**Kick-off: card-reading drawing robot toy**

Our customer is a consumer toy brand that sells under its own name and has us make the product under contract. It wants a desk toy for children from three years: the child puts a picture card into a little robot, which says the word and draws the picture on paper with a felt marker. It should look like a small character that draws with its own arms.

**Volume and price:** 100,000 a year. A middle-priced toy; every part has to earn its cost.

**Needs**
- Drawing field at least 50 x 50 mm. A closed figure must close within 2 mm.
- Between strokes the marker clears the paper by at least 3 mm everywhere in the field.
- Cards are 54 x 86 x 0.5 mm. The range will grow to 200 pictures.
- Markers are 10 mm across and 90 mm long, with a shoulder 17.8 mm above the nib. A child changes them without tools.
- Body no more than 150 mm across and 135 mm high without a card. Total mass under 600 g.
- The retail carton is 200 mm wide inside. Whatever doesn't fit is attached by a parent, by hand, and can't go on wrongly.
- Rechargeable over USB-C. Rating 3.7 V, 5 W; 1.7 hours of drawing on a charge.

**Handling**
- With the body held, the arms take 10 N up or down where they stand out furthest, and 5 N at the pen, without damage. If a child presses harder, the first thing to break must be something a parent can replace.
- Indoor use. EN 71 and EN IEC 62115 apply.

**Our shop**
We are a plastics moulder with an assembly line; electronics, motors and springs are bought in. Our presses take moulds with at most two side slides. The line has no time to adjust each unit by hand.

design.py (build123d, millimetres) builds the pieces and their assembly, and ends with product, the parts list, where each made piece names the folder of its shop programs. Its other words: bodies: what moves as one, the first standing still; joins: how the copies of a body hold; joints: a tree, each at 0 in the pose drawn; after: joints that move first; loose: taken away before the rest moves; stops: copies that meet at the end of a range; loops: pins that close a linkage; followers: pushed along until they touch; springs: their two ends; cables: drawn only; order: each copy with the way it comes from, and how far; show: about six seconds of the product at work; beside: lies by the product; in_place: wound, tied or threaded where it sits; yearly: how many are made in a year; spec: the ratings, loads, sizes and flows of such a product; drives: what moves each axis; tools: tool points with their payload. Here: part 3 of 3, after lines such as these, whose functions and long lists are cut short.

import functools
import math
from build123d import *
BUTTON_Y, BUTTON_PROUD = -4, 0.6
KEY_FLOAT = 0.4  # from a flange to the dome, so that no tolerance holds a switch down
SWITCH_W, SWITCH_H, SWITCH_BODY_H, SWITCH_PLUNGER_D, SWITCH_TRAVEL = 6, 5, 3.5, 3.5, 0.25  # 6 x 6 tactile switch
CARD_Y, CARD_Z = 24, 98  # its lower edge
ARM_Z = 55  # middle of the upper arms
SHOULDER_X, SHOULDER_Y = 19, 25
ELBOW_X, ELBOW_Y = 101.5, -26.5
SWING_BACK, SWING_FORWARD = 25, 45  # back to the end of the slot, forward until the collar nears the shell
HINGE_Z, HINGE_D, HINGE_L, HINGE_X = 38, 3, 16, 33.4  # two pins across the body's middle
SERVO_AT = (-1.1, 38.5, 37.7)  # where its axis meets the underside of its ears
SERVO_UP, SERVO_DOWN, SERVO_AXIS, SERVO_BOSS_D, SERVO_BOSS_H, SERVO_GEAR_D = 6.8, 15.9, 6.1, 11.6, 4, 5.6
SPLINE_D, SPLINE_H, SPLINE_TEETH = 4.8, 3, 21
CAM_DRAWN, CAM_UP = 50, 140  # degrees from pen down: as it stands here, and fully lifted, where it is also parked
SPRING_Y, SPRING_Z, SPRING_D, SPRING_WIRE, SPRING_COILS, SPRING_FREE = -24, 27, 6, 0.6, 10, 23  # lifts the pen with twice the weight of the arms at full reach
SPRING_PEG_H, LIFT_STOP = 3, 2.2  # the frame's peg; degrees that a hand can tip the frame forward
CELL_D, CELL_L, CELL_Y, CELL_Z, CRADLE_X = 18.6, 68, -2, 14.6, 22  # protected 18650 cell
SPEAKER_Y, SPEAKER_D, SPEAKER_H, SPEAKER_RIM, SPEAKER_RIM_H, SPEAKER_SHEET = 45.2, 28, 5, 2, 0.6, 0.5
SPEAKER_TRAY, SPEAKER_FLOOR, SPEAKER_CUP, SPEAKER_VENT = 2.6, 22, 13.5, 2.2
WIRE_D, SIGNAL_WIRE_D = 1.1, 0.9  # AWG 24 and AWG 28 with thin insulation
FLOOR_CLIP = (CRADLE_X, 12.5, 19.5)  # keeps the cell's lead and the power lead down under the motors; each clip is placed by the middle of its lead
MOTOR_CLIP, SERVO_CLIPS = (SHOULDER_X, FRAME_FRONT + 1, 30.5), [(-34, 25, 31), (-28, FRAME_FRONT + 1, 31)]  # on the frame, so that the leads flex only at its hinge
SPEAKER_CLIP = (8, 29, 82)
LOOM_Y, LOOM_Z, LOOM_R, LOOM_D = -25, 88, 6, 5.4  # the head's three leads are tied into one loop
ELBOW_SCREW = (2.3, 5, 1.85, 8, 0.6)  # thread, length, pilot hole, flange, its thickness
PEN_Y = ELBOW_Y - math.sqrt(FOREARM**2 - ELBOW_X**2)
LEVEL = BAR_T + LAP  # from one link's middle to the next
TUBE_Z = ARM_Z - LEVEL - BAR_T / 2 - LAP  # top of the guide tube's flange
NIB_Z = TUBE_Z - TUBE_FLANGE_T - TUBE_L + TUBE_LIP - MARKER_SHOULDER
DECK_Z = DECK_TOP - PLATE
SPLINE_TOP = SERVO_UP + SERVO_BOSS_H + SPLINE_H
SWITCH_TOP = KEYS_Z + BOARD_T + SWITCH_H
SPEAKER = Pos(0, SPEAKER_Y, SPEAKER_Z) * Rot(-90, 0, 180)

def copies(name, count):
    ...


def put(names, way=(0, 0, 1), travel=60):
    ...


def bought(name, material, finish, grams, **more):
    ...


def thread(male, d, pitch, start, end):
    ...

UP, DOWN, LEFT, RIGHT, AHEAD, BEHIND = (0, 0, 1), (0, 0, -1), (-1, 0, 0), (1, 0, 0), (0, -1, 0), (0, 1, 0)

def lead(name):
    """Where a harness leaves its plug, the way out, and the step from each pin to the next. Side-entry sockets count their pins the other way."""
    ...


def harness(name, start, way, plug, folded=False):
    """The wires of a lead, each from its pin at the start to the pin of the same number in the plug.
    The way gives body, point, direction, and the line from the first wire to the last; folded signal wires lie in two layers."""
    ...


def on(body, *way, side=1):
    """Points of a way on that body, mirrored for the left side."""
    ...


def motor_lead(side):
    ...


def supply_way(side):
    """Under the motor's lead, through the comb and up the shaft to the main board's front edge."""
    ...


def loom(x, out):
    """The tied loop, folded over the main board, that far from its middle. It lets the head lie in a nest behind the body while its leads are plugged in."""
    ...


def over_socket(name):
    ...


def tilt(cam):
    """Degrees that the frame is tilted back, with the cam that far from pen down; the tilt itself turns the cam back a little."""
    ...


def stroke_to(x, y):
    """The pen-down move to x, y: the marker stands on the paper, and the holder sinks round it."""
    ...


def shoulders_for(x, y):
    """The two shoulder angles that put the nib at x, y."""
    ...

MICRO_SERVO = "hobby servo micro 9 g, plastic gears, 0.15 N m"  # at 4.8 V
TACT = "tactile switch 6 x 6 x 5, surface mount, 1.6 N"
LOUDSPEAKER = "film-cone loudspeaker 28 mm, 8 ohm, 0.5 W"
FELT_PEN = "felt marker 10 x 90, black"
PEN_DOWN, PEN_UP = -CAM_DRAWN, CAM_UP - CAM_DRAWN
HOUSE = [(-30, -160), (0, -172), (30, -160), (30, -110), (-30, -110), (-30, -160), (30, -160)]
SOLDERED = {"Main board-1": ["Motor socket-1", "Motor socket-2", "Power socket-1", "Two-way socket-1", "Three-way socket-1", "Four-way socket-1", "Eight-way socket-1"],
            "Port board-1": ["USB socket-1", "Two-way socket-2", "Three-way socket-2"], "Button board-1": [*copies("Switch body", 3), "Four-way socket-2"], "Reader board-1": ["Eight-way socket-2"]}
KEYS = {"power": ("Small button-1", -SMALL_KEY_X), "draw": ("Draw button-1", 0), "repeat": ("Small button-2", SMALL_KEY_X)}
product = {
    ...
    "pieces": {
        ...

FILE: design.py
        "Servo case": bought(MICRO_SERVO, "pa6, glass-filled", "blue plastic", 8.3),
        "Servo output": bought(MICRO_SERVO, "pom", "white plastic", 0.7, **thread(False, 2, 0.4, [0, 0, SPLINE_TOP], [0, 0, SPLINE_TOP - SPLINE_H - 1.5])),
        "Speaker basket": bought(LOUDSPEAKER, "zinc steel", "zinc steel", 5.2), "Speaker cone": bought(LOUDSPEAKER, "paper or polyester film", "black", 0.24),
        "Speaker terminals": bought(LOUDSPEAKER, "epoxy board with solder pads", "green", 0.03),
        "Cell": bought("lithium-ion cell 18650, 3.7 V 2400 mAh, with protection board, thermistor and lead", "steel", "blue plastic", 47),
        "Switch body": bought(TACT, "pa6", "black plastic", 0.25), "Switch plunger": bought(TACT, "pom", "grey plastic", 0.03),
        "USB socket": bought("USB Type-C receptacle, 6 pins, 5 V 3 A", "stainless steel", "steel", 0.5),
        "Marker barrel": bought(FELT_PEN, "pp", "white plastic", 2.5), "Marker nib": bought(FELT_PEN, "polyester fibre", "black", 3), "Marker end": bought(FELT_PEN, "pp", "black plastic", 0.5),
        **{f"{name} {part}": bought(f"JST {kind[:2]} {sold}, {kind[2]} ways, {3 if 'XH' in kind else 2} A", "pa6, tinned brass contacts", "white plastic", 0.1 * int(kind[2]))
           for name, kind in (("Motor", "XH5"), ("Power", "XH2"), ("Two-way", "PH2"), ("Three-way", "PH3"), ("Four-way", "PH4"), ("Eight-way", "PH8")) for part, sold in (("socket", "header"), ("plug", "crimp plug"))},
        "Cable tie": bought("cable tie 2.5 x 100, nylon, 80 N", "pa66", "natural white nylon", 0.3, flexible=True),
        "Hinge pin": {"bought": "ISO2338 3x16"}, "Cam screw": {"bought": "ISO7045 M2x5"}, "Servo screw": {"bought": "TAPPING 1.9x6.5"},
        "Elbow screw": bought("washer-head tapping screw 2.3 x 5, flange 8", "zinc steel", "zinc steel", 0.5, **thread(True, ELBOW_SCREW[0], -1, [0, 0, 0], [0, 0, -ELBOW_SCREW[1]])),
        **{f"{name} screw": {"bought": "TAPPING 2.9x9.5"} for name in ("Shell", "Motor")},
        **{f"{name} screw": {"bought": "TAPPING 2.2x6.5"} for name in ("Main board", "Port board", "Button board", "Reader board")},
        **{f"{name} screw": {"bought": "TAPPING 2.2x9.5"} for name in ("Cover", "Chassis", "Strap", "Guide", "Speaker", "Ear")},
    },
    "bodies": {
        "body": ["Lower shell-1"],
        "motor frame": ["Motor frame-1", "Frame cover-1", *copies("Stepper motor", 2), *copies("Stepper wire cover", 2), "Servo case-1", *copies("Motor screw", 4), *copies("Servo screw", 2), *copies("Cover screw", 3), *copies("Hinge pin", 2)],
        "cam": ["Servo output-1", "Cam-1", "Cam screw-1"],
        "left upper arm": ["Left inner link-1", "Stepper shaft-1", "Collar-1", "Arm flange-1", "Left curved arm-1", "Elbow screw-1"],
        "right upper arm": ["Right inner link-1", "Stepper shaft-2", "Collar-2", "Arm flange-2", "Right curved arm-1", "Elbow screw-2"],
        "left forearm": ["Left forearm-1", "Elbow plug-1", "Guide tube-1"],
        "right forearm": ["Right forearm-1", "Elbow plug-2"],
        "marker": ["Marker barrel-1", "Marker nib-1", "Marker end-1"],
        "card": ["Card-1"],
        **{f"{name} button": [key] for name, (key, _) in KEYS.items()},
        **{f"{name} switch": [f"Switch plunger-{k + 1}"] for k, name in enumerate(KEYS)},
    },
    "joins": [
        # Lens and ears are joined with solvent cement; pad and foams are self-adhesive.
        ["Base pad-1", "Lower shell-1", "glue"], ["Goggle lens-1", "Head dome-1", "glue"], ["Cell foam-1", "Cell strap-1", "glue"],
        ["Speaker foam-1", "Speaker clamp-1", "glue"], *[[ear, "Head dome-1", "glue"] for ear in copies("Ear", 2)],
        # No cement comes near a pivot: the flanges and the guide tube are welded ultrasonically, and the elbow plugs snap in.
        ["Arm flange-1", "Left curved arm-1", "weld"], ["Arm flange-2", "Right curved arm-1", "weld"], ["Guide tube-1", "Left forearm-1", "weld"],
        ["Elbow plug-1", "Left forearm-1", "snap"], ["Elbow plug-2", "Right forearm-1", "snap"],
        ["Pen spring-1", "Pen cap-1", "press"], *[[pin, "Motor frame-1", "press"] for pin in copies("Hinge pin", 2)],
        ["Left inner link-1", "Stepper shaft-1", "press"], ["Right inner link-1", "Stepper shaft-2", "press"],
        *[[part, board, "solder"] for board, parts in SOLDERED.items() for part in parts],
        # The plugs hold by their contacts and detents, and pull out by hand
        *[[part.replace("socket", "plug"), part, "press"] for parts in SOLDERED.values() for part in parts if "socket" in part and "USB" not in part],
    ],
    "joints": [
        {"name": "pen lift", "type": "hinge", "on": "body", "moves": "motor frame", "at": [0, 0, HINGE_Z], "axis": [-1, 0, 0], "range": [-LIFT_STOP, round(tilt(CAM_UP) + 0.1, 1)]},
        {"name": "lift cam", "type": "hinge", "on": "motor frame", "moves": "cam", "at": list(SERVO_AT), "axis": [1, 0, 0], "range": [PEN_DOWN, PEN_UP]},
        # With one arm at the end of its swing the other must be forward, or the pen would come back to the body; so they home one after the other.
        {"name": "left shoulder", "type": "hinge", "on": "motor frame", "moves": "left upper arm", "at": [-SHOULDER_X, SHOULDER_Y, ARM_Z], "axis": [0, 0, 1], "range": [-SWING_BACK, SWING_FORWARD], "after": {"right shoulder": 25}},
        {"name": "right shoulder", "type": "hinge", "on": "motor frame", "moves": "right upper arm", "at": [SHOULDER_X, SHOULDER_Y, ARM_Z], "axis": [0, 0, -1], "range": [-SWING_BACK, SWING_FORWARD], "after": {"left shoulder": 25}},
        # The elbows have no stops of their own, and turn only as far as the closed linkage takes them. They, the pen hub, the journals and the cam are greased.
        {"name": "left elbow", "type": "hinge", "on": "left upper arm", "moves": "left forearm", "at": [-ELBOW_X, ELBOW_Y, ARM_Z + LEVEL / 2], "axis": [0, 0, 1]},
        {"name": "right elbow", "type": "hinge", "on": "right upper arm", "moves": "right forearm", "at": [ELBOW_X, ELBOW_Y, ARM_Z - LEVEL / 2], "axis": [0, 0, 1]},
        # The marker stands on the guide tube's lip, which sets its height. With the cap on, the pen spring holds it there, and lets it rise by up to 6 on the paper.
        {"name": "marker", "type": "slide", "on": "left forearm", "moves": "marker", "at": [0, PEN_Y, TUBE_Z], "axis": [0, 0, 1], "range": [0, 70], "loose": True},
        {"name": "card", "type": "slide", "on": "body", "moves": "card", "at": [0, CARD_Y, CARD_Z], "axis": [0, 0, 1], "range": [0, 30], "loose": True},
        *[{"name": f"{name} {part}", "type": "slide", "on": "body", "moves": f"{name} {part}", "at": [x, BUTTON_Y, SWITCH_TOP], "axis": [0, 0, -1], "range": [start, SWITCH_TRAVEL]}
          for name, (_, x) in KEYS.items() for part, start in (("button", -KEY_FLOAT), ("switch", 0))],
    ],
    "loops": [{"between": ["left forearm", "right forearm"], "at": [0, PEN_Y, ARM_Z], "axis": [0, 0, 1]}],
    # The return spring keeps the cam on its block; each switch's own dome carries its button.
    "followers": [{"joint": "pen lift", "between": ["Cam-1", "Lower shell-1"], "toward": 1},
                  *[{"joint": f"{name} switch", "between": [f"Switch plunger-{k + 1}", key], "toward": -1} for k, (name, (key, _)) in enumerate(KEYS.items())]],
    "springs": [{"copy": "Return spring-1", "from": ["body", [0, SPRING_Y, SPRING_Z]], "to": ["motor frame", [0, SPRING_Y, DECK_Z]]}],
    "stops": [
        {"joint": "pen lift", "at": -LIFT_STOP, "between": ["Motor frame-1", "Lower shell-1"]},
        *[{"joint": f"{name} shoulder", "at": -SWING_BACK, "between": [f"{name.capitalize()} inner link-1", "Head dome-1"]} for name in ("left", "right")],
        *[{"joint": f"{name} button", "at": -KEY_FLOAT, "between": [key, "Head dome-1"]} for name, (key, _) in KEYS.items()],
        *[{"joint": f"{name} switch", "at": SWITCH_TRAVEL, "between": [f"Switch plunger-{k + 1}", f"Switch body-{k + 1}"]} for k, name in enumerate(KEYS)],
    ],
    "drives": [
        {"joint": "left shoulder", "by": ["Stepper motor-1", "Stepper shaft-1"], "rated": 0.029, "peak": 0.034, "speed": 90},
        {"joint": "right shoulder", "by": ["Stepper motor-2", "Stepper shaft-2"], "rated": 0.029, "peak": 0.034, "speed": 90},
        {"joint": "lift cam", "by": ["Servo case-1", "Servo output-1"], "rated": 0.04, "peak": 0.15, "speed": 500},
    ],
    "tools": [{"on": "Guide tube-1", "at": [0, PEN_Y, NIB_Z], "payload_kg": 0.008}],

    # Rails:
    #   VBUS 5 V, 1 A from the USB Type-C socket to the TP4056 on the port board, which charges the cell to 4.2 V at 0.6 A and lights the red and green lamps.
    #   VBAT 3.7 V, 0.9 A while it draws and 1.9 A as the servo starts, from the protected cell (three-way lead with its thermistor) through a 2 A resettable fuse beside the cell's socket
    #     on the port board, and over the two-way power harness to the main board. The controller measures it: at 3.5 V it warns, at 3.3 V it lifts the pen and switches off.
    #   VSERVO 4.8 V, 0.7 A, from VBAT over a switching transistor and the MT3608 step-up converter on the main board.
    #   3V3, 0.15 A, from the AP2112K on the main board: controller, both flash chips, reader.
    # Loads:
    #   Left and right stepper: an AO3400A and a diode for each phase, 0.15 A from VBAT, two phases at a time; five-way motor leads. No encoders or brakes: they home against the rear ends of the arm slots.
    #   Lift servo: VSERVO, 0.7 A at stall, and a pulse from the controller; three-way lead.
    #   Speaker: PAM8302A, 0.2 A; two-way lead.
    #   Eight reflective sensors, lit with 17 mA each in two groups of four, and read lit and dark on four analogue inputs; eight-way harness.
    #   Power, draw and repeat buttons on three inputs; four-way harness. Power-off and pause lift the pen, and take the current off all three motors.
    "cables": [
        *motor_lead(-1), *motor_lead(1),
        *harness("servo", ("motor frame", (SERVO_AT[0] - SERVO_DOWN + 4, SERVO_AT[1], SERVO_AT[2] - SERVO_AXIS), DOWN, (0, WIRE_D, 0)),
                 on("motor frame", ((-17.5, 35, 27), (-1, -1, 0), (-1, 1, 0.3)), ((-25, 32, 29), (-1, -0.15, 0.3), (0, 0.5, 1)), (SERVO_CLIPS[0], AHEAD, UP), ((-32, 8, 31), (0.3, -1, 0), UP), (SERVO_CLIPS[1], AHEAD, UP))
                 + supply_way(-1), "servo"),
        *harness("power", lead("port power"),
                 on("body", ((12, 12.5, 20), RIGHT, (0, 1, -1)), (FLOOR_CLIP, RIGHT, DOWN), ((32.5, 9, 23), (1, -1, 0.7), DOWN), ((34, -2, 26.5), (-0.4, -1, 0), DOWN)) + supply_way(1), "power"),
        *harness("cell", ("body", (-CELL_L / 2, CELL_Y, CELL_Z), LEFT, (0, -WIRE_D, 0)),
                 on("body", ((-38, CELL_Y, 19), UP, AHEAD), ((-37.5, 3.5, 24), (0.15, 1, 0), UP), ((-31, 11.5, 21), (1, 0.5, -0.4), UP), ((-FLOOR_CLIP[0], *FLOOR_CLIP[1:]), RIGHT, UP),
                    ((-14.5, 11.5, 20), RIGHT, (0, -1, 1))), "port cell"),
        *harness("reader", lead("reader board"), on("body", ((0, -3, LOOM_Z + 1), AHEAD, RIGHT)) + loom(0, -0.85) + over_socket("reader"), "reader", True),
        *harness("buttons", lead("button board"), loom(-1.1, 0.95) + over_socket("buttons"), "buttons", True),
        *harness("speaker", ("body", (SPEAKER * Pos(0, -(SPEAKER_FLOOR + SPEAKER_CUP) / 4, -SPEAKER_TRAY - SPEAKER_SHEET - 0.6)).position, AHEAD, (3, 0, 0)),
                 on("body", ((5, 36, 76), (0.5, -0.3, 1), (1, 0, -0.5)), (SPEAKER_CLIP, AHEAD, DOWN), ((11.5, 17, 82.5), (0.3, -1, 0.2), (0.5, 0, -1)), ((11, 2, 88.5), (-0.3, -1, 0.2), RIGHT))
                 + loom(1.3, 0.6) + over_socket("speaker"), "speaker"),
    ],
    "order": [
        put("Lower shell-1"),
        {"group": "port", "steps": [put("Port board-1"), put(SOLDERED["Port board-1"], UP, 10)]},
        {"put": ["@port"], "path": [[0, -3, 0], [0, 0, 60]]}, put(copies("Port board screw", 2)),
        put("Cell-1"), {"put": ["Two-way plug-2", "Three-way plug-2"], "path": [[0, -6, 0], [0, 0, 50]]},
        {"group": "strap", "steps": [put("Cell strap-1"), put("Cell foam-1", DOWN, 10)]}, put("@strap"), put(copies("Strap screw", 2)),
        put("Return spring-1"),
        {"group": "drive", "steps": [
            put("Motor frame-1"),
            put(["Servo case-1", "Servo output-1"], BEHIND, 20), put(copies("Servo screw", 2), RIGHT, 20), put("Cam-1", RIGHT, 10), put("Cam screw-1", RIGHT, 10),
            *[put([f"Stepper motor-{k}", f"Stepper wire cover-{k}", f"Stepper shaft-{k}"], UP, 40) for k in (1, 2)], put(copies("Motor screw", 4), UP, 20),
            put(["Left inner link-1", "Right inner link-1"], UP, 15), put("Frame cover-1", UP, 15), put(copies("Cover screw", 3), UP, 15),
            put("Hinge pin-1", LEFT, 12), put("Hinge pin-2", RIGHT, 12)]},
        # The leads are pressed into their clips and combs, and their plugs hung over the bowl's front. The forks guide the unit, and the chassis's screws draw it down against the spring.
        put("@drive"), put("Chassis-1"), put(copies("Chassis screw", 5)),
        {"group": "main", "steps": [put("Main board-1"), put(SOLDERED["Main board-1"], UP, 10)]}, put("@main", UP, 20), put(copies("Main board screw", 4), UP, 15),
        put([*copies("Motor plug", 2), "Three-way plug-1", "Power plug-1"], UP, 12),
        {"group": "head", "steps": [
            put("Head dome-1"), put("Goggle lens-1", AHEAD, 25), put("Ear-1", LEFT, 20), put("Ear-2", RIGHT, 20), put(copies("Ear screw", 2), DOWN, 20),
            put(["Draw button-1", *copies("Small button", 2)], DOWN, 75),
            {"group": "keys", "steps": [put("Button board-1"), *[put([f"Switch body-{k}", f"Switch plunger-{k}"], UP, 10) for k in (1, 2, 3)], put("Four-way socket-2", DOWN, 10), put("Four-way plug-2", DOWN, 10)]},
            put("@keys", DOWN, 65), put(copies("Button board screw", 4), DOWN),
            {"group": "reader", "steps": [put("Reader board-1"), put("Eight-way socket-2", AHEAD, 10), put("Eight-way plug-2", AHEAD, 10), put("Card guide-1", BEHIND, 10), put(copies("Reader board screw", 2), AHEAD, 12)]},
            put("@reader", DOWN, 65), put(copies("Guide screw", 2), DOWN),
            put(["Speaker basket-1", "Speaker cone-1", "Speaker terminals-1"], DOWN, 45),
            {"group": "clamp", "steps": [put("Speaker clamp-1"), put("Speaker foam-1", UP, 5)]}, put("@clamp", DOWN, 20), put(copies("Speaker screw", 2), DOWN, 20)]},
        # The head lies crown down in a nest behind the body while its leads are plugged in and tied.
        put(["Two-way plug-1", "Four-way plug-1", "Eight-way plug-1"], UP, 12), {"put": ["Cable tie-1"], "in_place": "tied"},
        put("@head"), put(copies("Shell screw", 4), DOWN, 85), put("Base pad-1", DOWN, 5),
        *[step for k, name, way, back in ((1, "Left", LEFT, RIGHT), (2, "Right", RIGHT, LEFT)) for step in (
            {"group": f"{name} arm", "steps": [put(f"{name} curved arm-1"), put(f"Collar-{k}", back, 22), put(f"Arm flange-{k}", back, 14)]},
            put(f"@{name} arm", way, 14))],
        put("Right forearm-1", DOWN, 15), put("Elbow screw-2", DOWN, 12), put("Elbow plug-2", DOWN, 10),
        put("Left forearm-1", UP, 15), put("Elbow screw-1", UP, 12), put("Elbow plug-1", UP, 10),
        put("Guide tube-1", DOWN, 20),
        put(["Marker barrel-1", "Marker nib-1", "Marker end-1"], UP, 70), put("Card-1", UP, 30),
        {"group": "cap", "steps": [put("Pen cap-1"), put("Pen spring-1", DOWN, 48)]}, put("@cap"),
    ],
    "beside": ["Pen cap-1", "Pen spring-1"],
    # It parks with the pen up, where the return spring keeps it without power.
    "show": [
        {"move": {"draw button": SWITCH_TRAVEL}, "seconds": 0.2}, {"move": {"draw button": 0, "lift cam": PEN_UP}, "seconds": 0.4},
        {"move": shoulders_for(*HOUSE[0]), "seconds": 0.8}, {"move": {"lift cam": PEN_DOWN, **stroke_to(*HOUSE[0])}, "seconds": 0.4},
        *[{"move": stroke_to(*corner), "seconds": 0.7} for corner in HOUSE[1:]],
        {"move": {"lift cam": PEN_UP, "marker": 0}, "seconds": 0.4}, {"move": {"left shoulder": 0, "right shoulder": 0}, "seconds": 0.8},
    ],
    # 5 W is the rating; drawing takes 0.9 A, so 1.7 h use two thirds of the cell.
    "spec": {"grams": 518, "volts": 3.7, "watts": 5, "run_hours": 1.7,
             "work": [{"drive": "lift cam", "by": "motor", "out": "pen lift", "travel": round(tilt(CAM_UP) - tilt(0), 1), "rated": 40}]},
}
